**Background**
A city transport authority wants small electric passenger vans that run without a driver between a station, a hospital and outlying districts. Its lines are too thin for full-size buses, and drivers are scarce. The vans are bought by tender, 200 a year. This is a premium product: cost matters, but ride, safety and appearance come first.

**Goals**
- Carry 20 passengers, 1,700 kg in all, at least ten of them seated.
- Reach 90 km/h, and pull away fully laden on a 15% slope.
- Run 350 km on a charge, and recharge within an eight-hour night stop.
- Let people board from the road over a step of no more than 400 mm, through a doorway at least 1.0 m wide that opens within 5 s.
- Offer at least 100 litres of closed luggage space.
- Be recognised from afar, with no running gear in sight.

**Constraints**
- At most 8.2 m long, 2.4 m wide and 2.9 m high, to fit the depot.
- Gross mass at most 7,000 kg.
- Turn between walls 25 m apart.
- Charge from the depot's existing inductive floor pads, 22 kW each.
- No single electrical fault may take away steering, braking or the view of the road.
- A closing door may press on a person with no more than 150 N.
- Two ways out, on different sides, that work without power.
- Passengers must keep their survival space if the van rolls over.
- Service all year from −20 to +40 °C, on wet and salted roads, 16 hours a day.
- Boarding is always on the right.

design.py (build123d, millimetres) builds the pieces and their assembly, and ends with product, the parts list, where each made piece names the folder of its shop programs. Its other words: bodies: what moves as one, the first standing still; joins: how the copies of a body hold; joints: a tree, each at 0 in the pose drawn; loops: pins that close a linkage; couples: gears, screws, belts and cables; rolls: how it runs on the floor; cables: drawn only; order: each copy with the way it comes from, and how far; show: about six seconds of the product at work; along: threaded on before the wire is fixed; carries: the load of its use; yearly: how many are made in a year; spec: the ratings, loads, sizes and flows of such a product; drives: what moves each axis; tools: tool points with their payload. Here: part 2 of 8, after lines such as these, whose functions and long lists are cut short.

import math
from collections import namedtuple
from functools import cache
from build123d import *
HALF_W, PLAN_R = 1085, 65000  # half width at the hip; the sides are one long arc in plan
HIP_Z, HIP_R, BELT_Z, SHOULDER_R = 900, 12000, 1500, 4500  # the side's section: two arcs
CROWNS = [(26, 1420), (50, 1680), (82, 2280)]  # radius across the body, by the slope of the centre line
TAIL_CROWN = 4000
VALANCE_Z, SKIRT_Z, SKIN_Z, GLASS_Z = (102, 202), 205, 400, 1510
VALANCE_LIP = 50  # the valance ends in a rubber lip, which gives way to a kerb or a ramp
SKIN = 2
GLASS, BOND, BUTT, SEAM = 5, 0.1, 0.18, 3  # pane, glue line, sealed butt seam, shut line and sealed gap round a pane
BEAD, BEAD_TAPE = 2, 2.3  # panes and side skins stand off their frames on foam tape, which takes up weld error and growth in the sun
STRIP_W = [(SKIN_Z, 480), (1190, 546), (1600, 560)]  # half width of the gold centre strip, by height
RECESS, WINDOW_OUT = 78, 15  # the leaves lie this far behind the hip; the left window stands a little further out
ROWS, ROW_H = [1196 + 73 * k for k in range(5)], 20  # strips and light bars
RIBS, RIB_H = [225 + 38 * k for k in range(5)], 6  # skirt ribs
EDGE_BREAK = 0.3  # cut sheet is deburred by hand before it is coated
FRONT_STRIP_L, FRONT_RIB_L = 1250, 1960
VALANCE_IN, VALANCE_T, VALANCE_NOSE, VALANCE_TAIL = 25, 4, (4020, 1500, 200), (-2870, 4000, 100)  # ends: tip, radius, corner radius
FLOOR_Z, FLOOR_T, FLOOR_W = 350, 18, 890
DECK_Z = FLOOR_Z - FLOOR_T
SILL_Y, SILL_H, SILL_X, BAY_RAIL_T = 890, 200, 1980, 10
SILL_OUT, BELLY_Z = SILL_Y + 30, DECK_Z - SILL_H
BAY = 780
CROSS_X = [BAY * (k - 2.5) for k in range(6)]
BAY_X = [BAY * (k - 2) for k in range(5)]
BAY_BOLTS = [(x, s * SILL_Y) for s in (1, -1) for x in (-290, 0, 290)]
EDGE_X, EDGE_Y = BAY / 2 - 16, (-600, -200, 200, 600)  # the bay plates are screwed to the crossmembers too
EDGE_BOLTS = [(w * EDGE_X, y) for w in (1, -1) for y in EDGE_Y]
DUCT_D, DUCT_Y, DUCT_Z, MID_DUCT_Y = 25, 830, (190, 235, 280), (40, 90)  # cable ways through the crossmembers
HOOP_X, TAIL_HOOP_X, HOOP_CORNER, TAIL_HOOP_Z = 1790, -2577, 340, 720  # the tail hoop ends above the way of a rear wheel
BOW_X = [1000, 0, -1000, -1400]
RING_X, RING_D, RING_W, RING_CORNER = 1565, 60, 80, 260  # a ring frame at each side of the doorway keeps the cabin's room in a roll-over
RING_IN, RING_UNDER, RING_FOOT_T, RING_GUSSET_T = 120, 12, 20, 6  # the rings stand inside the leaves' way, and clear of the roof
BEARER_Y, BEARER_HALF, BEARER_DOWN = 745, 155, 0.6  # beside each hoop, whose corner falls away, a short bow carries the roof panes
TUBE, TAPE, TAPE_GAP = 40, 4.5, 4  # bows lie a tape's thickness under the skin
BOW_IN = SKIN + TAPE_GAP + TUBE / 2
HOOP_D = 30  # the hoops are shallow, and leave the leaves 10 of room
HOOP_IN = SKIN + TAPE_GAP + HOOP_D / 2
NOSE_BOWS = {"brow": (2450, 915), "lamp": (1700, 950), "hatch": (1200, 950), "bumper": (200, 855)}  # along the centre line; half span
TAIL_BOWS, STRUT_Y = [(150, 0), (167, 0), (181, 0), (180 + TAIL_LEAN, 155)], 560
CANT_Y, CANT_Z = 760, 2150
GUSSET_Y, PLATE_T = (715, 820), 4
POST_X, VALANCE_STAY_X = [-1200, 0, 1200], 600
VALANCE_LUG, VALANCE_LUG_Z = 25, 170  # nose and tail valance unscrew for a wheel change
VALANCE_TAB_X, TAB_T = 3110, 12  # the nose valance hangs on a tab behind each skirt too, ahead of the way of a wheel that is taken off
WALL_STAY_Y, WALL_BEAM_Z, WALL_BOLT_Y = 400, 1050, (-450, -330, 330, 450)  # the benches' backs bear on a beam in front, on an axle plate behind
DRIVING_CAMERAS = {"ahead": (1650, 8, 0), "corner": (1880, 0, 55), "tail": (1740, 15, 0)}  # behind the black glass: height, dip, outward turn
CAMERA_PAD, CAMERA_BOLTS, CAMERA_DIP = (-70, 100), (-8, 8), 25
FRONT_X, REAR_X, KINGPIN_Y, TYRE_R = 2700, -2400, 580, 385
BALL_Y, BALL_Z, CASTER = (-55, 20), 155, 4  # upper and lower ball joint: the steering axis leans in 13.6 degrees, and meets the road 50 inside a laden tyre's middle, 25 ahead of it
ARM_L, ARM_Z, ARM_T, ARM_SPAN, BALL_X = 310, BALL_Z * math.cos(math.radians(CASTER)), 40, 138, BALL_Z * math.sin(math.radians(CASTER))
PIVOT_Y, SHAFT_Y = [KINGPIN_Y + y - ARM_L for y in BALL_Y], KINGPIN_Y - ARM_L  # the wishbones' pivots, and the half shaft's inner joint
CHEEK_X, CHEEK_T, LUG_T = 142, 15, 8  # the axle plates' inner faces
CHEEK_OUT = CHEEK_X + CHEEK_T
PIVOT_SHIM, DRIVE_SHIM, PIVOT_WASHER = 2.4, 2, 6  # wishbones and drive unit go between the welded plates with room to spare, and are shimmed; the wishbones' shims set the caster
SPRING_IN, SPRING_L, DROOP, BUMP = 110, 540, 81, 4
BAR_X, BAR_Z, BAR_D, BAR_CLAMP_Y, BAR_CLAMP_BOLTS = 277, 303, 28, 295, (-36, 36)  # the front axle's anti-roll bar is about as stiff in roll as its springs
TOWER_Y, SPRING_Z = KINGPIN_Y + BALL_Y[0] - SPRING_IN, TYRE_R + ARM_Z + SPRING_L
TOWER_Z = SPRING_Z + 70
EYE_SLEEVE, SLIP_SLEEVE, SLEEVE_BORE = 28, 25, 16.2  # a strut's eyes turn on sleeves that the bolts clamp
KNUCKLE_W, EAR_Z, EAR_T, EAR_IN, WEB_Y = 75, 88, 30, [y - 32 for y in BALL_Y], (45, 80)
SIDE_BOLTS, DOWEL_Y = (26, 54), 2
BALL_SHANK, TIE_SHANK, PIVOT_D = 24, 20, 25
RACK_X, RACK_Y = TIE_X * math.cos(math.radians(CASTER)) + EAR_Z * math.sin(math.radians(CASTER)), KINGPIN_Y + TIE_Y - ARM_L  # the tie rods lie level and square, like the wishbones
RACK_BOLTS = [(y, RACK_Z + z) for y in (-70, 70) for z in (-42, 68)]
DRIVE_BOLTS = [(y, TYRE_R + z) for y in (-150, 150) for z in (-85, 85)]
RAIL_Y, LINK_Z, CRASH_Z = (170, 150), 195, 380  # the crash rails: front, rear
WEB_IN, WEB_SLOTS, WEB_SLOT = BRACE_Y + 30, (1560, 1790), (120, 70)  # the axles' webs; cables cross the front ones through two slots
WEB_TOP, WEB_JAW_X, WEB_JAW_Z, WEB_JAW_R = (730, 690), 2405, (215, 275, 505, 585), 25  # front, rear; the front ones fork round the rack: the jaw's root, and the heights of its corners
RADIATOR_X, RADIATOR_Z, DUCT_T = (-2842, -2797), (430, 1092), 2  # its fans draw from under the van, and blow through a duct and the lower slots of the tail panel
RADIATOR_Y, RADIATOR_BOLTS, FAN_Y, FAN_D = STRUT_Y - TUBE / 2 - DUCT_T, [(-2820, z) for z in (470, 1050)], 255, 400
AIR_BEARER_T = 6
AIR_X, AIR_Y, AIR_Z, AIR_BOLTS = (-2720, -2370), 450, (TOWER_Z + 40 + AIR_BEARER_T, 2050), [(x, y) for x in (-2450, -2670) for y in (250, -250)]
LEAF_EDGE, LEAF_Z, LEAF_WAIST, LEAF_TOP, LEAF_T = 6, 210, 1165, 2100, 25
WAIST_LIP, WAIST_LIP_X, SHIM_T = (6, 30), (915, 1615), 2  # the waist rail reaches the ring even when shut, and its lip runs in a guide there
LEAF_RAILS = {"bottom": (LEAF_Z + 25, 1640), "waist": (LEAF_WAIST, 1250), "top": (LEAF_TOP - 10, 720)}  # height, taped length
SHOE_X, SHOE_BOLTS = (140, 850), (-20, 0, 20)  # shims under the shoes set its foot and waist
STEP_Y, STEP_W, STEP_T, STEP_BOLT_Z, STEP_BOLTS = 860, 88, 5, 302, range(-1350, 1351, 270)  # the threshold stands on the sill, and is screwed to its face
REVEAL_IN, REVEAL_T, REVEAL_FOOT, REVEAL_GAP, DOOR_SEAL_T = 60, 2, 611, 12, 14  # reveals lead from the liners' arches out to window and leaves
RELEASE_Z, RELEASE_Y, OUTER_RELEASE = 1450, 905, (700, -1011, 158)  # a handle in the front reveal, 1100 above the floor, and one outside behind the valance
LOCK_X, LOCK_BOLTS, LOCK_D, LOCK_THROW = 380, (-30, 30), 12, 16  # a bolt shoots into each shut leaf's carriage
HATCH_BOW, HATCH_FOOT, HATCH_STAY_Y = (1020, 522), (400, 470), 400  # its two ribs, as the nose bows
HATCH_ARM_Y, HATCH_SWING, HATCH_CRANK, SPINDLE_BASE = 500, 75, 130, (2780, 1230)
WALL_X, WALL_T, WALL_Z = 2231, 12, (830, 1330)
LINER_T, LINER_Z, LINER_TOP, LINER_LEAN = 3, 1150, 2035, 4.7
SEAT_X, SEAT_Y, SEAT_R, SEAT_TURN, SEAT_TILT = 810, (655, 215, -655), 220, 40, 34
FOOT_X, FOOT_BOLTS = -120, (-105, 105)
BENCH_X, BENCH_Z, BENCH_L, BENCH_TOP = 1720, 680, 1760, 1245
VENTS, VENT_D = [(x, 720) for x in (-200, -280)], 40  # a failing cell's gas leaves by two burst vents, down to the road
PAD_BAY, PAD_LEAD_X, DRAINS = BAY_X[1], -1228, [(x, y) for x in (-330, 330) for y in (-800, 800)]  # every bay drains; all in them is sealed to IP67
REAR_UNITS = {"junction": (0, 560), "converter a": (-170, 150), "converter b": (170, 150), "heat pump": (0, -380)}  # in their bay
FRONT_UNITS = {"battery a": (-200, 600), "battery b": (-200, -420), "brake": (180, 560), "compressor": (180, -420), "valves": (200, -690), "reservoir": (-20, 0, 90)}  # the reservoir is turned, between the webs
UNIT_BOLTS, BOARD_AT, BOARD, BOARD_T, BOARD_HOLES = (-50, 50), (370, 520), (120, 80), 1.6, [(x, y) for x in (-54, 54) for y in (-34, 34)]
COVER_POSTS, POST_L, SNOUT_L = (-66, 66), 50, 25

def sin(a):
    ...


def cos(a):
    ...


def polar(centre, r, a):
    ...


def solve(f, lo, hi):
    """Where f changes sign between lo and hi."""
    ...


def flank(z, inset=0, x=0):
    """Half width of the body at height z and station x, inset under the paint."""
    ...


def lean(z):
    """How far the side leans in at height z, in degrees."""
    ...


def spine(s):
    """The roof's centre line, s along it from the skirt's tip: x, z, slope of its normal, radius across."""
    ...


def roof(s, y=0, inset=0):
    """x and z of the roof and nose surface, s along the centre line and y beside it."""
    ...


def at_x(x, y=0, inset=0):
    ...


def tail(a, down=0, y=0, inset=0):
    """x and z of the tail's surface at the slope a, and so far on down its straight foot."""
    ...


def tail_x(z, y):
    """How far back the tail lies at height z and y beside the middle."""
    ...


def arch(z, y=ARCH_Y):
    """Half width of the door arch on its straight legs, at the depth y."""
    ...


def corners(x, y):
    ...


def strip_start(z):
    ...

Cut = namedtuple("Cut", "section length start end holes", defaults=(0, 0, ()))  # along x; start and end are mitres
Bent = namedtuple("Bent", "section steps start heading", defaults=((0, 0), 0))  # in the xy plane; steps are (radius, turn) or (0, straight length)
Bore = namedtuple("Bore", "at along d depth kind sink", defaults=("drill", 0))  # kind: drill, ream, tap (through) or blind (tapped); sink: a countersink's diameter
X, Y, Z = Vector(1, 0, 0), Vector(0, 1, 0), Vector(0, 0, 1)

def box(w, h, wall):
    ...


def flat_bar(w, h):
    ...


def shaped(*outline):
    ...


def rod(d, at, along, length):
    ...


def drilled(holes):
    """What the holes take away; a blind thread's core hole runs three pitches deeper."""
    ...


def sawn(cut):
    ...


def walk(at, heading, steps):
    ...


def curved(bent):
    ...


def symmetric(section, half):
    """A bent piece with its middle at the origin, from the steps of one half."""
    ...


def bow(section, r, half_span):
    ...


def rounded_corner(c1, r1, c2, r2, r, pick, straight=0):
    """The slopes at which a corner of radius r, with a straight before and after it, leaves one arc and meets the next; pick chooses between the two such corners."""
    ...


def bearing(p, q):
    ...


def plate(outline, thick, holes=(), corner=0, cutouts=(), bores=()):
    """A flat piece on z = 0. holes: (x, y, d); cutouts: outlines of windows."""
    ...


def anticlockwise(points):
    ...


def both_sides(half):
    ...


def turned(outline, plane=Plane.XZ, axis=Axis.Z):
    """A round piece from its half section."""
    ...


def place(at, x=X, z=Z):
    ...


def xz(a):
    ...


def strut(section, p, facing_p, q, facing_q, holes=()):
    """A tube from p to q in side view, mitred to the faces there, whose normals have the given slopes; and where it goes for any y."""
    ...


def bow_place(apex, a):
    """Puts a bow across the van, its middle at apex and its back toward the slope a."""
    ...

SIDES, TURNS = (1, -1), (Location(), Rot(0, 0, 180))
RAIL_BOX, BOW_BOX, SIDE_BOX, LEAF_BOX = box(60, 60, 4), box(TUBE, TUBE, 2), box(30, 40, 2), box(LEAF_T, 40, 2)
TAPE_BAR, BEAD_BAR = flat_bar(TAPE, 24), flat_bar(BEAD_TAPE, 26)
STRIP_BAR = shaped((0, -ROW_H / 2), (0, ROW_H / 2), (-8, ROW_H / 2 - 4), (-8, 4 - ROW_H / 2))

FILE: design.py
RIB_BAR = shaped((0, -RIB_H / 2), (0, RIB_H / 2), (-6, RIB_H / 2 - 1), (-6, 1 - RIB_H / 2))


# ==== Strips, ribs and valance


def side_bar(section, length):
    return bow(section, PLAN_R, length / 2)


def on_side(x, z, inset, side):
    """Puts a side bar against the flank, its middle at x."""
    yaw, tilt = math.degrees(math.asin(x / PLAN_R)), lean(z)
    out = Vector(sin(yaw) * cos(tilt), side * cos(yaw) * cos(tilt), sin(tilt))
    ahead = Vector(cos(yaw), -side * sin(yaw), 0)
    return place(Vector(x, side * flank(z, 0, x), z) - out * inset, ahead, out.cross(ahead))


def on_leaf(x, z, inset, side, way=1):
    """Puts a straight bar against the leaves' surface, from x on, forward or back; its own y points inward."""
    tilt = lean(z)
    out = Vector(0, side * cos(tilt), sin(tilt))
    return place(Vector(x, side * flank(z, RECESS), z) - out * (inset - RECESS), X * way, out.cross(X * way))


def upright(section, inset, low, high):
    """A bar that follows the side's section from low to high; it is drawn about the hip, x up and y inward."""
    angle = lambda z: math.degrees(math.asin((z - HIP_Z) / (HIP_R - inset)))
    knee = math.degrees(math.asin((BELT_Z - HIP_Z) / HIP_R))
    steps = [(HIP_R - inset, min(angle(high), knee) - angle(low))] + [(SHOULDER_R - inset, lean(high + inset * sin(lean(high))) - knee)] * (high > BELT_Z)
    return Bent(section, steps, *walk((0, inset), 0, [(HIP_R - inset, angle(low))]))


def upright_at(x, hip=-HALF_W):
    return place((x, hip, HIP_Z), Z, X * math.copysign(1, hip))


def round_plan(x, side):
    """Carries what is drawn against the middle of a side along it to x."""
    return Pos(0, side * (HALF_W - PLAN_R)) * Rot(0, 0, -side * math.degrees(math.asin(x / PLAN_R))) * Pos(0, side * (PLAN_R - HALF_W))


def rear_span(z):
    return tail_x(z, flank(z, 0, 3000)) + 12, -strip_start(z)


def rear_bar(section, z):
    return side_bar(section, round(rear_span(z)[1] - rear_span(z)[0]))


def window_strip(z):
    return Cut(STRIP_BAR, 2 * round(arch(z + ROW_H / 2, flank(z, RECESS) + WINDOW_OUT) - 3))


def valance(tip, r, corner):
    """The valance round nose or tail, from the hoop's foot on one side to that on the other."""
    side_r, t = flank(SKIRT_Z, VALANCE_IN) + PLAN_R - HALF_W, VALANCE_T / 2
    end, side = rounded_corner((abs(tip) - r, 0), r - t, (0, HALF_W - PLAN_R), side_r - t, corner, sum)
    return symmetric(VALANCE_BAR, [(r - t, end), (corner, side - end), (side_r - t, 90 - side - math.degrees(math.asin(VALANCE_SEAM / side_r)))])


VALANCE_SEAM = HOOP_X + 36
VALANCE_BAR = flat_bar(VALANCE_T, VALANCE_Z[1] - VALANCE_Z[0])
LIP_SECTION = shaped(*[(u * VALANCE_T / 2 + gap, z - VALANCE_BAR["h"] / 2) for u, gap, z in
                       ((-1, 0, -VALANCE_LIP), (1, 0, -VALANCE_LIP), (1, 0, -8), (3, 0, -4), (3, 0, 20), (1, BOND, 20), (1, BOND, -BOND), (-1, 0, -BOND))])  # its tongue is bonded behind the valance
VALANCE_Y = flank(SKIRT_Z, VALANCE_IN)
FRONT_STRIP, FRONT_RIB = side_bar(STRIP_BAR, FRONT_STRIP_L), side_bar(RIB_BAR, FRONT_RIB_L)
LEAF_STRIP, LEAF_RIB = Cut(STRIP_BAR, 1335), Cut(RIB_BAR, 1715)
NOSE_VALANCE, TAIL_VALANCE = valance(*VALANCE_NOSE), valance(*VALANCE_TAIL)
SIDE_VALANCE = bow(VALANCE_BAR, VALANCE_Y + PLAN_R - HALF_W - VALANCE_T / 2, VALANCE_SEAM - 2 * BOND)


def make_front_strip():
    return curved(FRONT_STRIP)


def make_front_rib():
    return curved(FRONT_RIB)


def make_nose_valance():
    return curved(NOSE_VALANCE)


def make_tail_valance():
    return curved(TAIL_VALANCE)


def make_side_valance():
    return curved(SIDE_VALANCE)


def make_nose_lip():
    return curved(NOSE_VALANCE._replace(section=LIP_SECTION))


def make_tail_lip():
    return curved(TAIL_VALANCE._replace(section=LIP_SECTION))


def make_side_lip():
    return curved(SIDE_VALANCE._replace(section=LIP_SECTION))


def make_leaf_strip():
    return sawn(LEAF_STRIP)


def make_leaf_rib():
    return sawn(LEAF_RIB)


# ==== Chassis

MEMBER_H, MEMBER_L = SILL_H - BAY_RAIL_T, 2 * SILL_Y - 60
MEMBER_Z = DECK_Z - MEMBER_H / 2
PLANK_W = 2 * FLOOR_W / 5
PLANK_Y = [PLANK_W * k for k in range(-2, 3)]
# The holes for the bay plates and the threshold are drilled and tapped from templates once the frame is welded
SILL = Cut(box(60, SILL_H, 10), 2 * SILL_X, holes=[Bore((b + x + SILL_X, 0, -SILL_H / 2), Z, 10, 14, "tap") for b in BAY_X for x, y in BAY_BOLTS if y > 0])
DOOR_SILL = SILL._replace(holes=[*SILL.holes, *[Bore((x + SILL_X, -30, STEP_BOLT_Z - BELLY_Z - SILL_H / 2), Y, 8, 14, "tap") for x in STEP_BOLTS]])
STUB_Y = WEB_IN + CHEEK_T


def member(wall, y, ducts=(), tapped=()):
    """A length of box across the van, between the two y."""
    return Cut(box(60, MEMBER_H, wall), y[1] - y[0], holes=[Bore((s * at - y[0], -30, z - MEMBER_Z), Y, DUCT_D, 62) for s in SIDES for at in ducts for z in DUCT_Z]
               + [Bore((at - y[0], 0, MEMBER_H / 2), -Z, 8, wall + 6, "tap") for at in tapped if y[0] < at < y[1]])


CROSSMEMBER, RAIL_MEMBER = (member(wall, (-MEMBER_L / 2, MEMBER_L / 2), [DUCT_Y]) for wall in (3, 5))  # the front webs end on the thicker one
END_MEMBER, END_STUB = member(10, (-WEB_IN, WEB_IN), MID_DUCT_Y, PLANK_Y), member(10, (STUB_Y, MEMBER_L / 2), tapped=PLANK_Y)  # the webs run through between them
BAY_RAIL = Cut(flat_bar(60, BAY_RAIL_T), MEMBER_L, holes=[Bore((MEMBER_L / 2 + y, s * (BAY / 2 - EDGE_X), -BAY_RAIL_T / 2), Z, 8, BAY_RAIL_T + 2, "tap") for s in SIDES for y in EDGE_Y])
SEAT_RAIL = Cut(flat_bar(60, 20), BAY - 60, holes=[Bore((SEAT_X + FOOT_X + x - CROSS_X[3] - 30, 0, 10), -Z, 10, 22, "tap") for x in FOOT_BOLTS])
SPACER = Cut(RAIL_BOX, 2 * CHEEK_X)
WALL_BEAM_D, WALL_BEAM_T, SOCKET_D = 50, 4, 22  # the nuts sit inside the beam: a socket reaches them through its far wall
WALL_BEAM = Cut(box(WALL_BEAM_D, 120, WALL_BEAM_T), BENCH_L, holes=[Bore((BENCH_L / 2 + y, s * WALL_BEAM_D / 2, 0), Y * -s, d, WALL_BEAM_T + 2) for s, d in ((1, 9), (-1, SOCKET_D)) for y in WALL_BOLT_Y])
WALL_STAY = Cut(BOW_BOX, FRONT_X - CHEEK_OUT - WALL_X - WALL_T - WALL_BEAM_D)
BAR_CARRIER_T, BAR_CARRIER_L = 25, 2 * BAR_CLAMP_Y + 50
BAR_CARRIER = Cut(flat_bar(100, BAR_CARRIER_T), BAR_CARRIER_L, holes=[Bore((BAR_CARRIER_L / 2 + s * BAR_CLAMP_Y, x, -BAR_CARRIER_T / 2), Z, 10, BAR_CARRIER_T + 2, "tap") for s in SIDES for x in BAR_CLAMP_BOLTS])
PIVOT_HOLES = [Bore((s * y, TYRE_R + up * ARM_Z, CHEEK_T), -Z, PIVOT_D + 0.03, CHEEK_T + 8, "ream") for s in SIDES for up, y in zip(SIDES, PIVOT_Y)]  # reamed in line once the frame is welded
FRONT_LINK, REAR_LINK = (Cut(RAIL_BOX, abs(x) - CHEEK_OUT - SILL_X) for x in (FRONT_X, REAR_X))
FRONT_BRACE, FRONT_BRACE_AT = strut(RAIL_BOX, (SILL_X, 276), 0, (FRONT_X - CHEEK_OUT, 640), 0)
TOE_EYE = (45, 30 - (RACK_X - CHEEK_OUT - EAR_T / 2 * sin(CASTER)) / cos(CASTER))  # the lug leans like the steering arm
TOE_LUG = Cut(flat_bar(60, EAR_T), 90, holes=[Bore((*TOE_EYE, EAR_T / 2), -Z, TIE_SHANK, EAR_T + 6, "ream")])


def web(way, root, reach, top, slots=()):
    """Drawn in (x, z): it lies along a link from the axle plate, and runs on at full height through the end member to root."""
    foot = DECK_Z - MEMBER_H
    with BuildPart() as part:
        add(plate([(way * x, z) for x, z in ((root, foot), (SILL_X, foot), (reach, LINK_Z - 30), (reach, top), (SILL_X + 2, DECK_Z), (root, DECK_Z))], CHEEK_T))
        if slots:
            with BuildSketch(), Locations([(x, MEMBER_Z) for x in slots]):
                SlotOverall(*WEB_SLOT)
            extrude(amount=CHEEK_T, mode=Mode.SUBTRACT)
    return part.part


def make_front_web():
    """The front axle's rail: it hands the axle's bending to two cross members. Two arms run on along link and brace to the axle plate; the rack comes out sideways between them."""
    reach = FRONT_X - CHEEK_OUT
    with BuildPart() as part:
        add(web(1, CROSS_X[-2] + 30, reach, WEB_TOP[0], WEB_SLOTS))
        with BuildSketch() as jaw:
            Polygon(*anticlockwise(zip((reach, WEB_JAW_X, WEB_JAW_X, reach), WEB_JAW_Z)), align=None)
            fillet(jaw.vertices().group_by(Axis.X)[0], WEB_JAW_R)
        extrude(amount=CHEEK_T, dir=Z, mode=Mode.SUBTRACT)
    return part.part


def make_rear_web():
    return web(-1, SILL_X - 60, -REAR_X - CHEEK_OUT, WEB_TOP[1])


def make_axle_plate():
    """Drawn in (y, z): it carries the wishbones' pivots, the spring towers, and the rack or the drive unit."""
    low, high, top = TYRE_R - ARM_Z, TYRE_R + ARM_Z, TOWER_Z + 40
    waist = 200  # the tie rods pass it at full lock and droop
    half = [(280, 150), (PIVOT_Y[1] + 45, low - 30), (PIVOT_Y[1] + 45, low + 35), (waist, low + 35), (waist, high - 95), (290, high - 25), (325, 730), (HATCH_ARM_Y + 15, top - 140), (HATCH_ARM_Y + 15, top)]
    holes = [(*p, 17.5) for p in DRIVE_BOLTS] + [(*p, 13.5) for p in RACK_BOLTS] + [(y, WALL_BEAM_Z, 9) for y in WALL_BOLT_Y]
    windows = [both_sides([(150, 560), (200, 840)]), both_sides([(190, 960), (290, top - 90)])]
    return plate(both_sides(half), CHEEK_T, holes, 20, windows, PIVOT_HOLES)


def make_spring_lug():
    return plate(both_sides([(14, -27), (28, -13), (28, TOWER_Z - 30 - SPRING_Z)]), LUG_T, [(0, 0, 16.5)])


def bay_plate(holes=()):
    """Closes one bay from below, and carries what lies in it; its rim is broken on both faces."""
    with BuildPart() as part:
        add(plate(corners((2 - BAY / 2, BAY / 2 - 2), (-SILL_OUT, SILL_OUT)), PLATE_T, [*[(x, y, 12) for x, y in BAY_BOLTS], *[(x, y, 10) for x, y in EDGE_BOLTS], *[(x, y, 8) for x, y in DRAINS], *holes], 10))
        chamfer([edge for face in part.faces().filter_by(Plane.XY) for edge in face.outer_wire().edges()], EDGE_BREAK)
    return part.part


def unit_at(x, y, turn=0):
    return Pos(x, y) * Rot(0, 0, turn)


def unit_holes(units):
    return [(*tuple((unit_at(*at) * Pos(0, y)).position)[:2], 9) for at in units.values() for y in UNIT_BOLTS]


def make_battery_plate():
    return bay_plate([(x, y, VENT_D + 0.5) for x, y in VENTS])


def make_rear_bay_plate():
    return bay_plate(unit_holes(REAR_UNITS) + [(PAD_LEAD_X - BAY_X[0], 0, DUCT_D)])


def make_front_bay_plate():
    return bay_plate(unit_holes(FRONT_UNITS))


def make_sill():
    return sawn(SILL)


def make_door_sill():
    return sawn(DOOR_SILL)


def make_crossmember():
    return sawn(CROSSMEMBER)


def make_rail_member():
    return sawn(RAIL_MEMBER)


def make_end_member():
    return sawn(END_MEMBER)


def make_end_stub():
    return sawn(END_STUB)


def make_bay_rail():
    return sawn(BAY_RAIL)


def make_seat_rail():
    return sawn(SEAT_RAIL)


def make_spacer():
    return sawn(SPACER)


def make_wall_stay():
    return sawn(WALL_STAY)


def make_wall_beam():
    return sawn(WALL_BEAM)


def make_bar_carrier():
    return sawn(BAR_CARRIER)


def make_front_link():
    return sawn(FRONT_LINK)


def make_rear_link():
    return sawn(REAR_LINK)


def make_front_brace():
    return sawn(FRONT_BRACE)


def make_toe_lug():
    return sawn(TOE_LUG)


# ==== Body frame


def roof_z(x, y=0, inset=0):
    return roof(at_x(x, y, inset), y, inset)[1]


def portal(section, x, under, hip, inset, corner, low, grip=0):
    """Two pillars and a roof bow in one length. Its centre line lies under the roof, and inset from sides whose hip is so far out.
    grip: the straight that the bender clamps at each side of a tight corner."""
    top, sag = roof_z(x, 0, under), roof_z(x, 0, under) - roof_z(x, 700, under)
    crown = (700**2 + sag**2) / (2 * sag)
    knee, foot = (math.degrees(math.asin((z - HIP_Z) / HIP_R)) for z in (BELT_Z, low))
    shoulder = polar((hip - HIP_R, HIP_Z), HIP_R - SHOULDER_R, knee)
    a, b = rounded_corner((0, top - crown), crown, shoulder, SHOULDER_R - inset, corner, sum, grip)
    straight = [(0, grip)] if grip else []
    return symmetric(section, [(crown, 90 - a), *straight, (corner, a - b), *straight, (SHOULDER_R - inset, b - knee), (HIP_R - inset, knee - foot)])


def hoop(x, low=SKIRT_Z + 3):
    """Its outer flank carries the side skin."""
    return portal(box(HOOP_D, TUBE, 3), x, HOOP_IN, flank(HIP_Z, 0, x), SKIN + BEAD + HOOP_D / 2, HOOP_CORNER, low)


def ring_frame(x):
    return portal(box(RING_D, RING_W, 6), x, RING_UNDER + RING_D / 2, HALF_W, RING_IN + RING_D / 2, RING_CORNER, DECK_Z - 5, 2 * RING_D)


def tape(crown, half_span):
    """Bonding tape on the back of a bow, about the bow's own middle."""
    lift = (TUBE + TAPE) / 2
    bent = bow(TAPE_BAR, crown - BOW_IN + lift, half_span)
    return bent._replace(start=(bent.start[0], bent.start[1] - lift))


def skin_bow(crown, half_span):
    return bow(BOW_BOX, crown - BOW_IN, half_span * (crown - BOW_IN) / (crown - SKIN))


def nose_face(name, way, y=STRUT_Y):
    """Where a strut meets the upper (1) or lower (-1) flank of a nose bow, and the slope of that flank's normal."""
    s = CROSS_BARS[name][0]
    return polar(roof(s, y, BOW_IN + 10), way * TUBE / 2, spine(s)[2] + 90), spine(s)[2] + 90


def tail_face(k, way):
    a, down = TAIL_BOWS[k]
    return tail(a, down - way * TUBE / 2, STRUT_Y, BOW_IN + 4), a + 90


def hoop_face(x, way):
    return (x + way * TUBE / 2, roof_z(x, STRUT_Y, BOW_IN + 8)), 0


def crash_frame(low, high, way, axle):
    """The crash beam lies on the inside of the lowest struts; where it goes, and the rails that reach it from the axle."""
    slope = bearing(low, high)
    inward = slope + 90 * way
    face = lambda t: polar(polar(low, t, slope), TUBE / 2 + 60, inward)
    end = face(solve(lambda t: face(t)[1] - CRASH_Z, -300, 600))
    return place(Vector(end[0], -STRUT_Y - 20, end[1]) - xz(inward) * 30, Y, xz(slope)), *strut(box(60, 60, 6), (axle + way * CHEEK_OUT, CRASH_Z), 0, end, inward)


CROSS_BARS = {**NOSE_BOWS, "rib": HATCH_BOW, "foot": HATCH_FOOT}
HINGE_ALONG = 130  # the hatch turns on the struts behind the light bars
FRONT_HOOP, REAR_HOOP, TAIL_HOOP = hoop(HOOP_X), hoop(-HOOP_X), hoop(TAIL_HOOP_X, TAIL_HOOP_Z)
FRONT_RING, REAR_RING = ring_frame(RING_X), ring_frame(-RING_X)
GLASS_BEARER, BEARER_TAPE = bow(BOW_BOX, CROWNS[-1][1] - BOW_IN, BEARER_HALF), tape(CROWNS[-1][1], BEARER_HALF - 5)
SKIN_TAPE_IN = SKIN + BEAD - BEAD_TAPE / 2
PILLAR_TAPE, TAIL_PILLAR_TAPE = (upright(BEAD_BAR, SKIN_TAPE_IN, low + 10, 1800) for low in (SKIRT_Z, TAIL_HOOP_Z))
ROOF_BOW, ROOF_TAPE, HOOP_TAPE = skin_bow(CROWNS[-1][1], 950), tape(CROWNS[-1][1], 945), tape(CROWNS[-1][1], STRIP_W[-1][1] - 5)
BROW_BOW, LAMP_BOW, LINTEL_BOW, BUMPER_BOW, HATCH_RIB, LOWER_HATCH_RIB = (skin_bow(spine(s)[3], half) for s, half in CROSS_BARS.values())
BROW_TAPE, LAMP_TAPE, LINTEL_TAPE, BUMPER_TAPE, HATCH_TAPE, LOWER_HATCH_TAPE = (tape(spine(s)[3], half - 5) for s, half in CROSS_BARS.values())
TAIL_BOW, TAIL_TAPE = skin_bow(TAIL_CROWN, 930), tape(TAIL_CROWN, 925)
BROW_STRUT, BROW_STRUT_AT = strut(BOW_BOX, *nose_face("brow", 1), *hoop_face(HOOP_X, 1))
GLASS_STRUT, GLASS_STRUT_AT = strut(BOW_BOX, *nose_face("lamp", 1), *nose_face("brow", -1))
HINGE_STRUT, HINGE_STRUT_AT = strut(BOW_BOX, *nose_face("hatch", 1), *nose_face("lamp", -1), [Bore((HINGE_ALONG, 0, TUBE / 2), -Z, 16.25, TUBE + 2)])
HATCH_STRUT, HATCH_STRUT_AT = strut(BOW_BOX, *nose_face("bumper", 1), *nose_face("hatch", -1))
HATCH_STAY, HATCH_STAY_AT = strut(BOW_BOX, *nose_face("foot", 1, HATCH_STAY_Y), *nose_face("rib", -1, HATCH_STAY_Y))
TOP_TAIL_STRUT, TOP_TAIL_STRUT_AT = strut(BOW_BOX, *tail_face(0, 1), *hoop_face(TAIL_HOOP_X, -1))
MID_TAIL_STRUT, MID_TAIL_STRUT_AT = strut(BOW_BOX, *tail_face(1, 1), *tail_face(0, -1))
BELT_TAIL_STRUT, BELT_TAIL_STRUT_AT = strut(BOW_BOX, *tail_face(2, 1), *tail_face(1, -1))
LOW_TAIL_STRUT, LOW_TAIL_STRUT_AT = strut(BOW_BOX, *tail_face(3, 1), *tail_face(2, -1))
CRASH_BEAM = Cut(RAIL_BOX, 2 * STRUT_Y + 40)
FRONT_BEAM_AT, FRONT_CRASH_RAIL, FRONT_CRASH_RAIL_AT = crash_frame(nose_face("bumper", 1)[0], nose_face("hatch", -1)[0], 1, FRONT_X)
REAR_BEAM_AT, REAR_CRASH_RAIL, REAR_CRASH_RAIL_AT = crash_frame(tail_face(3, 1)[0], tail_face(2, -1)[0], -1, REAR_X)
CANT_BOX, CANT_END, STUB_X = box(40, 60, 5), RING_X - RING_W / 2 - RING_GUSSET_T, (RING_X + RING_W / 2 + RING_GUSSET_T, HOOP_X - TUBE / 2 - PLATE_T)
CANT_RAIL = Cut(CANT_BOX, 2 * CANT_END, holes=[Bore((CANT_END + w * LOCK_X + x, 0, -30), Z, 6, 11, "tap") for w in SIDES for x in LOCK_BOLTS])
CANT_STUB = Cut(CANT_BOX, STUB_X[1] - STUB_X[0])
REAR_CANT, REAR_CANT_AT = strut(BOW_BOX, *hoop_face(TAIL_HOOP_X, 1), *hoop_face(-HOOP_X, -1))
SIDE_IN = SKIN + BEAD + SIDE_BOX["w"] / 2
RAIL_START = HOOP_X + TUBE / 2 + 1
WAIST_X, BELT_X, QUARTER_X = (RAIL_START + 0.2, 3180), (RAIL_START + 0.1, 2780), (TAIL_HOOP_X - HOOP_X) / 2
WAIST_RAIL, BELT_RAIL = (side_bar(SIDE_BOX, (b - a) / math.cos((a + b) / 2 / PLAN_R)) for a, b in (WAIST_X, BELT_X))
QUARTER_MITRE = math.degrees(QUARTER_X / PLAN_R)
QUARTER_RAIL = Cut(SIDE_BOX, (-TAIL_HOOP_X - HOOP_X - TUBE - BOND) / cos(QUARTER_MITRE), QUARTER_MITRE, QUARTER_MITRE)  # a straight chord between the rear hoops
QUARTER_IN = SIDE_IN + QUARTER_RAIL.length**2 / (16 * PLAN_R)
WAIST_TAPE, BELT_TAPE, QUARTER_TAPE = (side_bar(BEAD_BAR, length - 20) for length in (WAIST_X[1] - WAIST_X[0], BELT_X[1] - BELT_X[0], QUARTER_RAIL.length))
FRONT_TIE_X = FRONT_X + CHEEK_OUT + TUBE / 2
FRONT_TIE_MITRE = math.degrees(FRONT_TIE_X / PLAN_R)
FRONT_TIE = Cut(BOW_BOX, 2 * flank(HIP_Z, SIDE_IN + SIDE_BOX["w"] / 2 + BOND, FRONT_TIE_X), -FRONT_TIE_MITRE, FRONT_TIE_MITRE)
REAR_TIE = Cut(BOW_BOX, 2 * flank(HIP_Z, SKIN + BEAD + BOND + HOOP_D, TAIL_HOOP_X))
WINDOW_IN, WINDOW_HEAD_Z, WINDOW_HANGER_X = RECESS + GLASS + BEAD + SIDE_BOX["w"] / 2, LEAF_TOP - 22, 500
WINDOW_RAIL, WINDOW_HEAD = Cut(SIDE_BOX, 2 * 1330), Cut(SIDE_BOX, 2 * LEAF_RAILS["top"][1] + 10)
WINDOW_TAPE = Cut(BEAD_BAR, WINDOW_RAIL.length)
FOOT_T = 20
FOOT_FACE = HOOP_X + TUBE / 2 + FOOT_T
FOOT_LUG_Y = flank(SKIRT_Z, VALANCE_IN + VALANCE_T, FOOT_FACE + VALANCE_LUG) - VALANCE_LUG / 2
TAB_LUG_Y, HANGER_Y = VALANCE_Y - VALANCE_T - VALANCE_LUG / 2, (RAIL_Y[0] + 30, STRUT_Y + 20)  # the hangers lie on the front crash rails, and on the ends of the rear crash beam
VALANCE_BLOCK = Cut(flat_bar(VALANCE_LUG, VALANCE_LUG), VALANCE_LUG, holes=[Bore((0, 0, 0), X, 8, VALANCE_LUG + 1, "tap")])
COVER_LUG = Cut(flat_bar(20, 20), CANT_Y - 20 - GUSSET_Y[0], holes=[Bore((0, 0, 0), X, 6, 14, "blind")])


def make_pillar_foot():
    """Drawn in (y, z): it reaches from the sill under the door leaf to the pillar, and carries the valance. Its neck fills the room between leaf and valance."""
    low = flank(SKIRT_Z, VALANCE_IN + VALANCE_T, FOOT_FACE)
    inner, outer = (lambda z: flank(z, RECESS - 13)), (lambda z: flank(z, 7, FOOT_FACE))
    outline = [(SILL_OUT, BELLY_Z + 12), (low, BELLY_Z + 12), (low, SKIRT_Z - 2), (outer(SKIRT_Z + 4), SKIRT_Z + 4), (outer(330), 330), (inner(330), 330),
               (inner(RIBS[0]), RIBS[0] - 5), (inner(LEAF_Z) - 7, LEAF_Z - 2), (inner(LEAF_Z) - 15, LEAF_Z - 9), (SILL_OUT + 12, LEAF_Z - 9), (SILL_OUT, 300)]
    return plate(outline, FOOT_T, [(FOOT_LUG_Y, VALANCE_LUG_Z, 9)])


def make_ring_foot():
    """Drawn in (y, z): one on each face of a ring's leg hooks over the sill; beside the doorway it carries the reveal on down to the floor."""
    low, top = BELLY_Z + 22, REVEAL_FOOT - 1
    edge = lambda z, inset: (flank(z, RING_IN + inset), z)
    return plate([(SILL_OUT, low), edge(low, 0), edge(DECK_Z, 0), edge(top, 8), (FLOOR_W + 2, top), (FLOOR_W + 2, DECK_Z), (SILL_OUT, DECK_Z)], RING_FOOT_T)


def make_ring_gusset():
    """Drawn in (y, z): it closes a cant rail's end, and lies on the corner of a ring."""
    inner, outer, low, top = CANT_Y - 35, CANT_Y + 85, CANT_Z - 60, CANT_Z + 50
    return plate([(inner, CANT_Z - 36), (CANT_Y + 20, low), (outer, low), (outer, CANT_Z), (CANT_Y + 35, top), (inner, top)], RING_GUSSET_T)


def make_window_hanger():
    """Drawn in (y, z): it holds the window's head out from the left cant rail."""
    back = on_leaf(0, WINDOW_HEAD_Z, WINDOW_IN + SIDE_BOX["w"] / 2, 1)
    low, high = ((p.Y + WINDOW_OUT, p.Z) for p in ((back * Pos(0, 0, down)).position for down in (14, -20)))
    return plate([(CANT_Y + 20, CANT_Z - 20), low, high, (CANT_Y + 20, CANT_Z + 20)], RING_GUSSET_T)


def make_valance_tab():
    """Drawn in (y, z): it is bonded behind the skirt."""
    outer, inner = TAB_LUG_Y + VALANCE_LUG / 2 - 1, TAB_LUG_Y - 16
    skirt = [(flank(z, SKIN + BOND), z) for z in range(SKIRT_Z + 10, SKIN_Z - 20, 55)]
    return plate([(inner, VALANCE_LUG_Z - 16), (outer, VALANCE_LUG_Z - 16), (outer, SKIRT_Z), *skirt, (skirt[-1][0] - 12, skirt[-1][1]), (inner, skirt[0][1])], TAB_T, [(TAB_LUG_Y, VALANCE_LUG_Z, 9)])


def camera_holes(turn):
    return [polar(CAMERA_PAD, y, 90 + turn) for y in CAMERA_BOLTS]


def make_camera_arm():
    """Its root lies on a strut's outer flank; x points the way that a camera on its straight pair of holes looks."""
    x, y = CAMERA_PAD
    outline = [(18, 0), (18, 10), (x + 20, y - 20), (x + 20, y + 20), (x - 20, y + 20), (x - 20, y - 25), (-18, 0)]
    return plate(outline, PLATE_T, [(*at, 3.4) for turn in (0, DRIVING_CAMERAS["corner"][2]) for at in camera_holes(turn)])


def make_valance_stay():
    return plate(corners((SILL_OUT, flank(SKIRT_Z, VALANCE_IN + VALANCE_T + BOND, VALANCE_STAY_X + LUG_T / 2)), (BELLY_Z + 20, BELLY_Z + 42)), LUG_T)

def gusset(x, foot=CANT_Z + 30):
    """Drawn in (y, z): it ties a bow or hoop to the cant rail."""
    return plate([*[(y, foot) for y in GUSSET_Y], *[(y, round(roof_z(x, y, 12))) for y in GUSSET_Y[::-1]]], PLATE_T)


def make_high_gusset():
    return gusset(BOW_X[1])


def make_low_gusset():
    return gusset(BOW_X[3])


def make_front_end_gusset():
    return gusset(HOOP_X, CANT_Z - 40)


def make_rear_end_gusset():
    return gusset(-HOOP_X, CANT_Z - 40)


def make_window_post():
    """Drawn in (y, z): it stands on the left sill and carries the black panel, the window rail and the liner."""
    edge = lambda z: (flank(z, RECESS + GLASS + BOND) + WINDOW_OUT, z)
    seat = on_leaf(0, LEAF_WAIST, RECESS + GLASS + BOND, 1) * Pos(0, 0, SIDE_BOX["h"] / 2)
    top = [(p.Y + WINDOW_OUT, p.Z) for p in ((seat * Pos(0, inward, 0)).position for inward in (0, 40))]
    with BuildPart() as part:
        with BuildSketch():
            with BuildLine():
                ThreePointArc(edge(LEAF_Z + 10), edge(700), top[0])
                Polyline(*top, (FLOOR_W, LINER_Z - 40), (FLOOR_W, DECK_Z), (SILL_OUT, DECK_Z), (SILL_OUT, LEAF_Z + 10), edge(LEAF_Z + 10))
            make_face()
            with Locations([(FLOOR_W + 58, z) for z in (480, 640, 800, 960)]):
                Circle(28, mode=Mode.SUBTRACT)
        extrude(amount=PLATE_T, dir=Z)
    return part.part


def hanger_eye(y, tip, r, corner):
    """Where a valance's block is screwed to its hanger."""
    return math.copysign(abs(tip) - r + math.sqrt((r - VALANCE_T) ** 2 - (y + PLATE_T + VALANCE_LUG) ** 2) - VALANCE_LUG / 2, tip)


def hanger_block(y, tip, r, corner):
    """Along x, with its y toward the van's middle: its end is mitred to the valance."""
    slant = math.degrees(math.asin((y + PLATE_T + VALANCE_LUG / 2) / (r - VALANCE_T)))
    reach = abs(tip) - r + (r - VALANCE_T) * cos(slant) - abs(hanger_eye(y, tip, r, corner)) - BOND
    return Cut(VALANCE_BLOCK.section, VALANCE_LUG / 2 + reach, 0, slant, [Bore((VALANCE_LUG / 2, VALANCE_LUG / 2, 0), -Y, 8, VALANCE_LUG + 1, "tap")])


NOSE_BLOCK, TAIL_BLOCK = (hanger_block(y, *end) for y, end in zip(HANGER_Y, (VALANCE_NOSE, VALANCE_TAIL)))
HANGER_EYES = [hanger_eye(y, *end) for y, end in zip(HANGER_Y, (VALANCE_NOSE, VALANCE_TAIL))]


def make_nose_hanger():
    """Drawn in (x, z): it hangs from a crash rail."""
    root, eye = 3660, HANGER_EYES[0]
    outline = [(root, CRASH_Z + 18), (root + 70, CRASH_Z + 18), (root + 70, 290), (eye + 12, VALANCE_Z[1] - 5), (eye + 12, VALANCE_Z[1] - 75), (root, 240)]
    return plate(outline, PLATE_T, [(eye, VALANCE_LUG_Z, 9)])


def make_tail_hanger():
    """Drawn in (x, z): it caps the crash beam, and hangs down just behind the tyre."""
    eye, cap = HANGER_EYES[1], [(REAR_BEAM_AT * Pos(0, y, z)).position for y, z in ((28, -28), (28, 28), (-28, 28), (-28, -28))]
    back, front = sorted(cap, key=lambda v: v.X)[:2], max(cap, key=lambda v: v.Z)
    outline = [*[(v.X, v.Z) for v in sorted(back, key=lambda v: v.Z)], (front.X, front.Z), (eye + 13, 300), (eye + 13, VALANCE_LUG_Z - 15), (eye - 12, VALANCE_LUG_Z - 15), (eye - 12, SKIRT_Z), (eye - 36, 330)]
    return plate(outline, PLATE_T, [(eye, VALANCE_LUG_Z, 9)])


def make_front_hoop():
    return curved(FRONT_HOOP)


def make_rear_hoop():
    return curved(REAR_HOOP)


def make_tail_hoop():
    return curved(TAIL_HOOP)


def ring_at(w):
    return bow_place((w * RING_X, roof_z(w * RING_X, 0, RING_UNDER + RING_D / 2)), 90)


def guide_holes(w):
    """Tapped in a ring's right leg once the frame is welded."""
    seat = ring_at(w).inverse() * WAIST_GUIDES[w < 0]
    return [Bore((seat * Pos(x, 0.5 - SHIM_T, 0)).position, -seat.y_axis.direction, 6, 10, "tap") for x in SHOE_BOLTS]


def bored(piece, holes):
    with BuildPart() as part:
        add(piece)
        add(drilled(holes), mode=Mode.SUBTRACT)
    return part.part


def make_front_ring():
    return bored(curved(FRONT_RING), guide_holes(1))


def make_rear_ring():
    return bored(curved(REAR_RING), guide_holes(-1))


def make_glass_bearer():
    return curved(GLASS_BEARER)


def make_roof_bow():
    return curved(ROOF_BOW)


def make_brow_bow():
    return curved(BROW_BOW)


def make_lamp_bow():
    return curved(LAMP_BOW)


def make_lintel_bow():
    return curved(LINTEL_BOW)


def make_bumper_bow():
    return curved(BUMPER_BOW)


def make_hatch_rib():
    return curved(HATCH_RIB)


def make_lower_hatch_rib():
    return curved(LOWER_HATCH_RIB)


def make_tail_bow():
    return curved(TAIL_BOW)


def make_waist_rail():
    return curved(WAIST_RAIL)


def make_belt_rail():
    return curved(BELT_RAIL)


def make_roof_tape():
    return curved(ROOF_TAPE)


def make_hoop_tape():
    return curved(HOOP_TAPE)


def make_brow_tape():
    return curved(BROW_TAPE)


def make_lamp_tape():
    return curved(LAMP_TAPE)


def make_lintel_tape():
    return curved(LINTEL_TAPE)


def make_bumper_tape():
    return curved(BUMPER_TAPE)


def make_hatch_tape():
    return curved(HATCH_TAPE)


def make_lower_hatch_tape():
    return curved(LOWER_HATCH_TAPE)


def make_tail_tape():
    return curved(TAIL_TAPE)


def make_bearer_tape():
    return curved(BEARER_TAPE)


def make_pillar_tape():
    return curved(PILLAR_TAPE)


def make_tail_pillar_tape():
    return curved(TAIL_PILLAR_TAPE)


def make_waist_tape():
    return curved(WAIST_TAPE)


def make_belt_tape():
    return curved(BELT_TAPE)


def make_quarter_tape():
    return curved(QUARTER_TAPE)


def make_window_tape():
    return sawn(WINDOW_TAPE)


def make_brow_strut():
    return sawn(BROW_STRUT)


def make_glass_strut():
    return sawn(GLASS_STRUT)


def make_hinge_strut():
    return sawn(HINGE_STRUT)


def make_hatch_strut():
    return sawn(HATCH_STRUT)


def make_hatch_stay():
    return sawn(HATCH_STAY)


def make_top_tail_strut():
    return sawn(TOP_TAIL_STRUT)


def make_mid_tail_strut():
    return sawn(MID_TAIL_STRUT)


def make_belt_tail_strut():
    return sawn(BELT_TAIL_STRUT)


def make_low_tail_strut():
    return sawn(LOW_TAIL_STRUT)


def make_crash_beam():
    return sawn(CRASH_BEAM)


def make_front_crash_rail():
    return sawn(FRONT_CRASH_RAIL)


def make_rear_crash_rail():
    return sawn(REAR_CRASH_RAIL)


def make_cant_rail():
    return sawn(CANT_RAIL)


def make_cant_stub():
    return sawn(CANT_STUB)


def make_rear_cant():
    return sawn(REAR_CANT)


def make_front_tie():
    return sawn(FRONT_TIE)


def make_rear_tie():
    return sawn(REAR_TIE)


def make_quarter_rail():
    return sawn(QUARTER_RAIL)


def make_window_rail():
    return sawn(WINDOW_RAIL)


def make_window_head():
    return sawn(WINDOW_HEAD)


def make_valance_block():
    return sawn(VALANCE_BLOCK)


def make_nose_block():
    return sawn(NOSE_BLOCK)


def make_tail_block():
    return sawn(TAIL_BLOCK)


def make_cover_lug():
    return sawn(COVER_LUG)


def make_release_bracket():
    x, y, _ = OUTER_RELEASE
    return plate(corners((x - 25, x + 25), (y - 19, -SILL_OUT)), PLATE_T, [(x, y, 22.3)])


def make_radiator_cheek():
    """Drawn in (x, z): it lies on a low tail strut, carries the radiator, and is one side of its duct."""
    low, high = RADIATOR_Z[0] - DUCT_T, RADIATOR_Z[1] + DUCT_T
    edge = [(tail_x(z, STRUT_Y - TUBE / 2) + SKIN + SEAM, z) for z in (low, (low + high) / 2, high)]
    with BuildPart() as part:
        with BuildSketch():
            with BuildLine():
                ThreePointArc(*edge)
                Polyline(edge[-1], (RADIATOR_X[1], high), (RADIATOR_X[1], low), edge[0])
            make_face()
            with Locations(RADIATOR_BOLTS):
                Circle(4.5, mode=Mode.SUBTRACT)
        extrude(amount=DUCT_T, dir=Z)
    return part.part


def duct_plate(z):
    """It reaches from the radiator to the tail's skin, and keeps the warm air from coming round again."""
    edge = [(tail_x(z, y) + SKIN + SEAM, y) for y in (-RADIATOR_Y, 0, RADIATOR_Y)]
    with BuildPart() as part:
        with BuildSketch():
            with BuildLine():
                ThreePointArc(*edge)
                Polyline(edge[-1], (RADIATOR_X[0], RADIATOR_Y), (RADIATOR_X[0], -RADIATOR_Y), edge[0])
            make_face()
        extrude(amount=DUCT_T, dir=Z)
    return part.part


def make_duct_floor():
    return duct_plate(RADIATOR_Z[0] - DUCT_T)


def make_duct_roof():
    return duct_plate(RADIATOR_Z[1])


AIR_BEARER = Cut(flat_bar(50, AIR_BEARER_T), REAR_X + CHEEK_OUT - AIR_X[0], holes=[Bore((x - AIR_X[0], 0, AIR_BEARER_T / 2), -Z, 9, AIR_BEARER_T + 1) for x, y in AIR_BOLTS if y > 0])


def make_air_bearer():
    return sawn(AIR_BEARER)


# ==== Screws and nuts

HEX = {8: (13, 5.3), 10: (16, 6.4), 12: (18, 7.5), 16: (24, 10), 20: (30, 12.5)}  # across flats, height of the head
LOCK_NUT = {8: (6.8, 9.2), 10: (8.4, 11.4), 12: (10.8, 14.4), 16: (14.8, 19.6), 20: (18, 24)}
CAP = {3: (5.5, 2.5), 4: (7, 3), 5: (8.5, 4), 6: (10, 5), 8: (13, 6), 10: (16, 8), 12: (18, 10), 16: (24, 14)}  # head, key
SINK, CLINCH_D = 2.24, 8.75  # a countersunk head over its thread, the hole for a self-clinching M6


def hex_bolt(d, length):
    with BuildPart() as part:
        with BuildSketch():
            RegularPolygon(HEX[d][0] / 2, 6, major_radius=False)
        extrude(amount=HEX[d][1])
        add(rod(d, (0, 0, 0), -Z, length))
    return part.part


def cap_screw(d, length, shoulder=None):
    """shoulder: its diameter and length, which ISO 7379 screws have under the head."""
    head, key = CAP[d] if not shoulder else (1.5 * shoulder[0], CAP[d][1] - 4)
    with BuildPart() as part:
        add([rod(head, (0, 0, 0), Z, d), rod(d, (0, 0, 0), -Z, length)])
        if shoulder:
            add(rod(shoulder[0] - 0.04, (0, 0, 0), -Z, shoulder[1]))
        with BuildSketch(Plane.XY.offset(d)):
            RegularPolygon(key / 2, 6, major_radius=False)
        extrude(amount=-d / 2, mode=Mode.SUBTRACT)
    return part.part


def nut(d, flats, high, collar, over):
    """collar: the diameter of the round part, which runs from z = 0 to over."""
    with BuildPart() as part:
        with BuildSketch():
            RegularPolygon(flats / 2, 6, major_radius=False)
        extrude(amount=high)
        add(rod(collar, (0, 0, 0), Z, over))
        add(rod(d, (0, 0, 0), Z, max(high, over)), mode=Mode.SUBTRACT)
    return part.part


def lock_nut(d):
    return nut(d, HEX[d][0], LOCK_NUT[d][0], 0.85 * HEX[d][0], LOCK_NUT[d][1])


def flange_nut(d, flange, high):
    return nut(d, HEX[d][0], high, flange, 3)


def button_screw(d, length):
    r, high = 0.875 * d, 0.55 * d
    return turned([(0, -length), (d / 2, -length), (d / 2, 0), (r, 0), (r, 0.15 * high), (0.9 * r, 0.4 * high), (0.42 * r, high), (0, high)])


def ring(bore, outside, high):
    return turned(corners((bore / 2, outside / 2), (0, high)))


def make_bay_bolt():
    return hex_bolt(10, 16)


def make_edge_bolt():
    return hex_bolt(8, 12)


def make_pad_bolt():
    return hex_bolt(8, 40)


def make_valance_bolt():
    return hex_bolt(8, 35)


def make_axle_bolt():
    return hex_bolt(16, 40)


def make_rack_bolt():
    return hex_bolt(12, 35)


def make_upper_spring_bolt():
    return hex_bolt(16, 100)


def make_lower_spring_bolt():
    return hex_bolt(16, 180)


def make_hinge_bolt():
    return hex_bolt(10, 100)


def make_spindle_bolt():
    return hex_bolt(10, 35)


def make_idler_screw():
    return cap_screw(12, 43, (16, 20))


def make_hub_screw():
    return cap_screw(12, 50)


def make_caliper_screw():
    return cap_screw(16, 40)


def make_arm_screw():
    return cap_screw(16, 90)


def make_arm_dowel():
    return turned([(0, 0), (5.5, 0), (6, 1), (6, 39), (5.5, 40), (0, 40)])


def make_seat_screw():
    return cap_screw(10, 40)


def make_unit_screw():
    return cap_screw(8, 16)


def make_lock_screw():
    return cap_screw(6, 25)


def make_front_wall_screw():
    return button_screw(8, 30)


def make_rear_wall_screw():
    return button_screw(8, 40)


def make_cover_screw():
    return button_screw(6, 12)


def make_block_screw():
    return cap_screw(5, 12)


def make_set_screw():
    return turned([(0, 0), (2.5, 0), (2.5, -9.4), (1.9, -10), (0, -10)])


def make_clamp_screw():
    return cap_screw(4, 16)


def make_motor_screw():
    return cap_screw(5, 16)


def sunk_screw(d, length):
    return turned([(0, 0), (SINK * d / 2, 0), (d / 2, d / 2 - SINK * d / 2), (d / 2, -length), (0, -length)])


def make_shoe_screw():
    return sunk_screw(6, 40)


def make_step_screw():
    return sunk_screw(8, 40)


def make_board_screw():
    return cap_screw(3, 8)


def make_flange_nut_m20():
    return flange_nut(20, 42.8, 22)


def make_flange_nut_m16():
    return flange_nut(16, 34.5, 19)


def make_nut_m16():
    return lock_nut(16)


def make_nut_m12():
    return lock_nut(12)


def make_nut_m10():
    return lock_nut(10)


def make_nut_m8():
    return lock_nut(8)


def make_clinch_nut():
    return turned([(3, -0.9), (CLINCH_D / 2, -0.9), (CLINCH_D / 2, 0), (5.5, 0), (5.5, 4), (3, 4)])


def make_wheel_nut():
    return nut(18, 27, 22, 38, 5)


def make_axle_nut():
    return nut(24, 36, 20, 48, 4)


def make_button_nut():
    return ring(22, 30, 6)


def make_hinge_sleeve():
    return ring(10.5, 16, TUBE)


def make_washer():
    return ring(10.5, 20, 2)


def make_eye_sleeve():
    return ring(SLEEVE_BORE, EYE_SLEEVE, 2 * FORK_W)


def make_slip_sleeve():
    """It slides in one cheek of the wishbone, so that the nut draws the eye's sleeve tight against the other."""
    return ring(SLEEVE_BORE, SLIP_SLEEVE - 0.06, SLIP_L)


def make_vent_nut():
    return ring(VENT_D, 50, 6)


def make_pivot_washer():
    return ring(17, 40, PIVOT_WASHER)


def make_pivot_shim():
    return ring(PIVOT_D + 0.2, 40, PIVOT_SHIM)


def make_drive_shim():
    return ring(17, 44, DRIVE_SHIM)


def make_standoff():
    return ring(3, 4.24, 8)


def make_cover_post():
    return ring(3, 4.24, POST_L)


# ==== Suspension, steering and drive

PIVOT_BORE = 28  # for a flanged plain bush 25 x 28 x 21.5
PIVOT_BUSH, HINGE_BUSH, SPINDLE_BUSH = (PIVOT_D + 0.08, PIVOT_BORE + 0.08, 20, 35, 1.5), (10.2, 15.95, 8.3, 26, 32), (10.2, 15.95, 8.3, 26, 3)  # bore, outside, length, flange and its length
LEG_W, FORK_W, NECK_W, BALL_SEAT, MILL_R, HEEL_L = 50, 22, 72, 62, 12, 70
EYE_W, SLIP_L = FORK_W - 0.2, NECK_W - FORK_W + 1  # half a strut's eye
PIVOT_SHAFT = Cut({"type": "round", "d": PIVOT_D}, 2 * CHEEK_OUT, holes=[Bore((CHEEK_OUT + s * CHEEK_OUT, 0, 0), X * -s, 16, 38, "blind") for s in SIDES])
SHAFT_CHAMFER = 1
WISHBONE_HOLES = [Bore((-NECK_W, -SPRING_IN, 0), X, 16.25, NECK_W), Bore((NECK_W, -SPRING_IN, 0), -X, SLIP_SLEEVE, NECK_W - 10, "ream")]
KNUCKLE_HOLES = [*[Bore((0, y, s * (EAR_Z + EAR_T / 2)), Z * -s, BALL_SHANK, EAR_T + 8, "ream") for s, y in zip(SIDES, BALL_Y)],
                 *[Bore((s * KNUCKLE_W, y, z), X * -s, 16, 24, "blind") for s in SIDES for y, z in ((SIDE_BOLTS[0], EAR_Z), (SIDE_BOLTS[1], EAR_Z), (SIDE_BOLTS[1], -EAR_Z))],
                 *[Bore((s * KNUCKLE_W, DOWEL_Y, EAR_Z), X * -s, 12, 22, "ream") for s in SIDES]]
STEERING_ARM_HOLES = [*[Bore((-KNUCKLE_W, y, 0), -X, 16.5, HEEL_L + 2) for y in SIDE_BOLTS], Bore((-KNUCKLE_W, DOWEL_Y, 0), -X, 12.03, 22, "ream")]


def bush(bore, outside, length, flange, flange_l):
    c = 0.5
    return turned([(bore / 2, -flange_l), (flange / 2, -flange_l), (flange / 2, 0), (outside / 2, 0), (outside / 2, length - c), (outside / 2 - c, length), (bore / 2, length)])


def make_pivot_bush():
    return bush(*PIVOT_BUSH)


def make_wishbone():
    """A closed triangle, whose ball joint lies off its middle: the lower ones are turned over, which gives the caster.
    The air spring's eye sits in the window of the upper ones; the same hole takes a drop link on the lower ones in front."""
    heel, bar = -ARM_L - 30, (-ARM_L + 20, -ARM_L + 65)
    half = [(NECK_W, -SPRING_IN + 18), (NECK_W, -SPRING_IN - 24), (ARM_SPAN, -ARM_L + 35), (ARM_SPAN, heel), (ARM_SPAN - LEG_W, heel), (ARM_SPAN - LEG_W, bar[0])]
    head = [(x - BALL_X, y) for x, y in ((-47, -25), (-47, 47), (47, 47), (47, -25))]
    opening = [(FORK_W, -SPRING_IN + 38), (FORK_W, -SPRING_IN - 35), (NECK_W - 4, bar[1])]
    with BuildPart() as part:
        with BuildSketch() as sketch:
            Polygon(*anticlockwise(head + both_sides(half)), align=None)
            Polygon(*anticlockwise(both_sides(opening)), align=None, mode=Mode.SUBTRACT)
            fillet(sketch.vertices().group_by(Axis.Y)[-1], 45)
            fillet([v for v in sketch.vertices() if v.Y < 0], MILL_R)
            with Locations((-BALL_X, 0)):
                Circle(BALL_SEAT / 2, mode=Mode.SUBTRACT)
        extrude(amount=ARM_T / 2, both=True)
        for hole in [rod(PIVOT_BORE, (-ARM_SPAN, -ARM_L, 0), X, 2 * ARM_SPAN), *drilled(WISHBONE_HOLES)]:
            add(hole, mode=Mode.SUBTRACT)
    return part.part
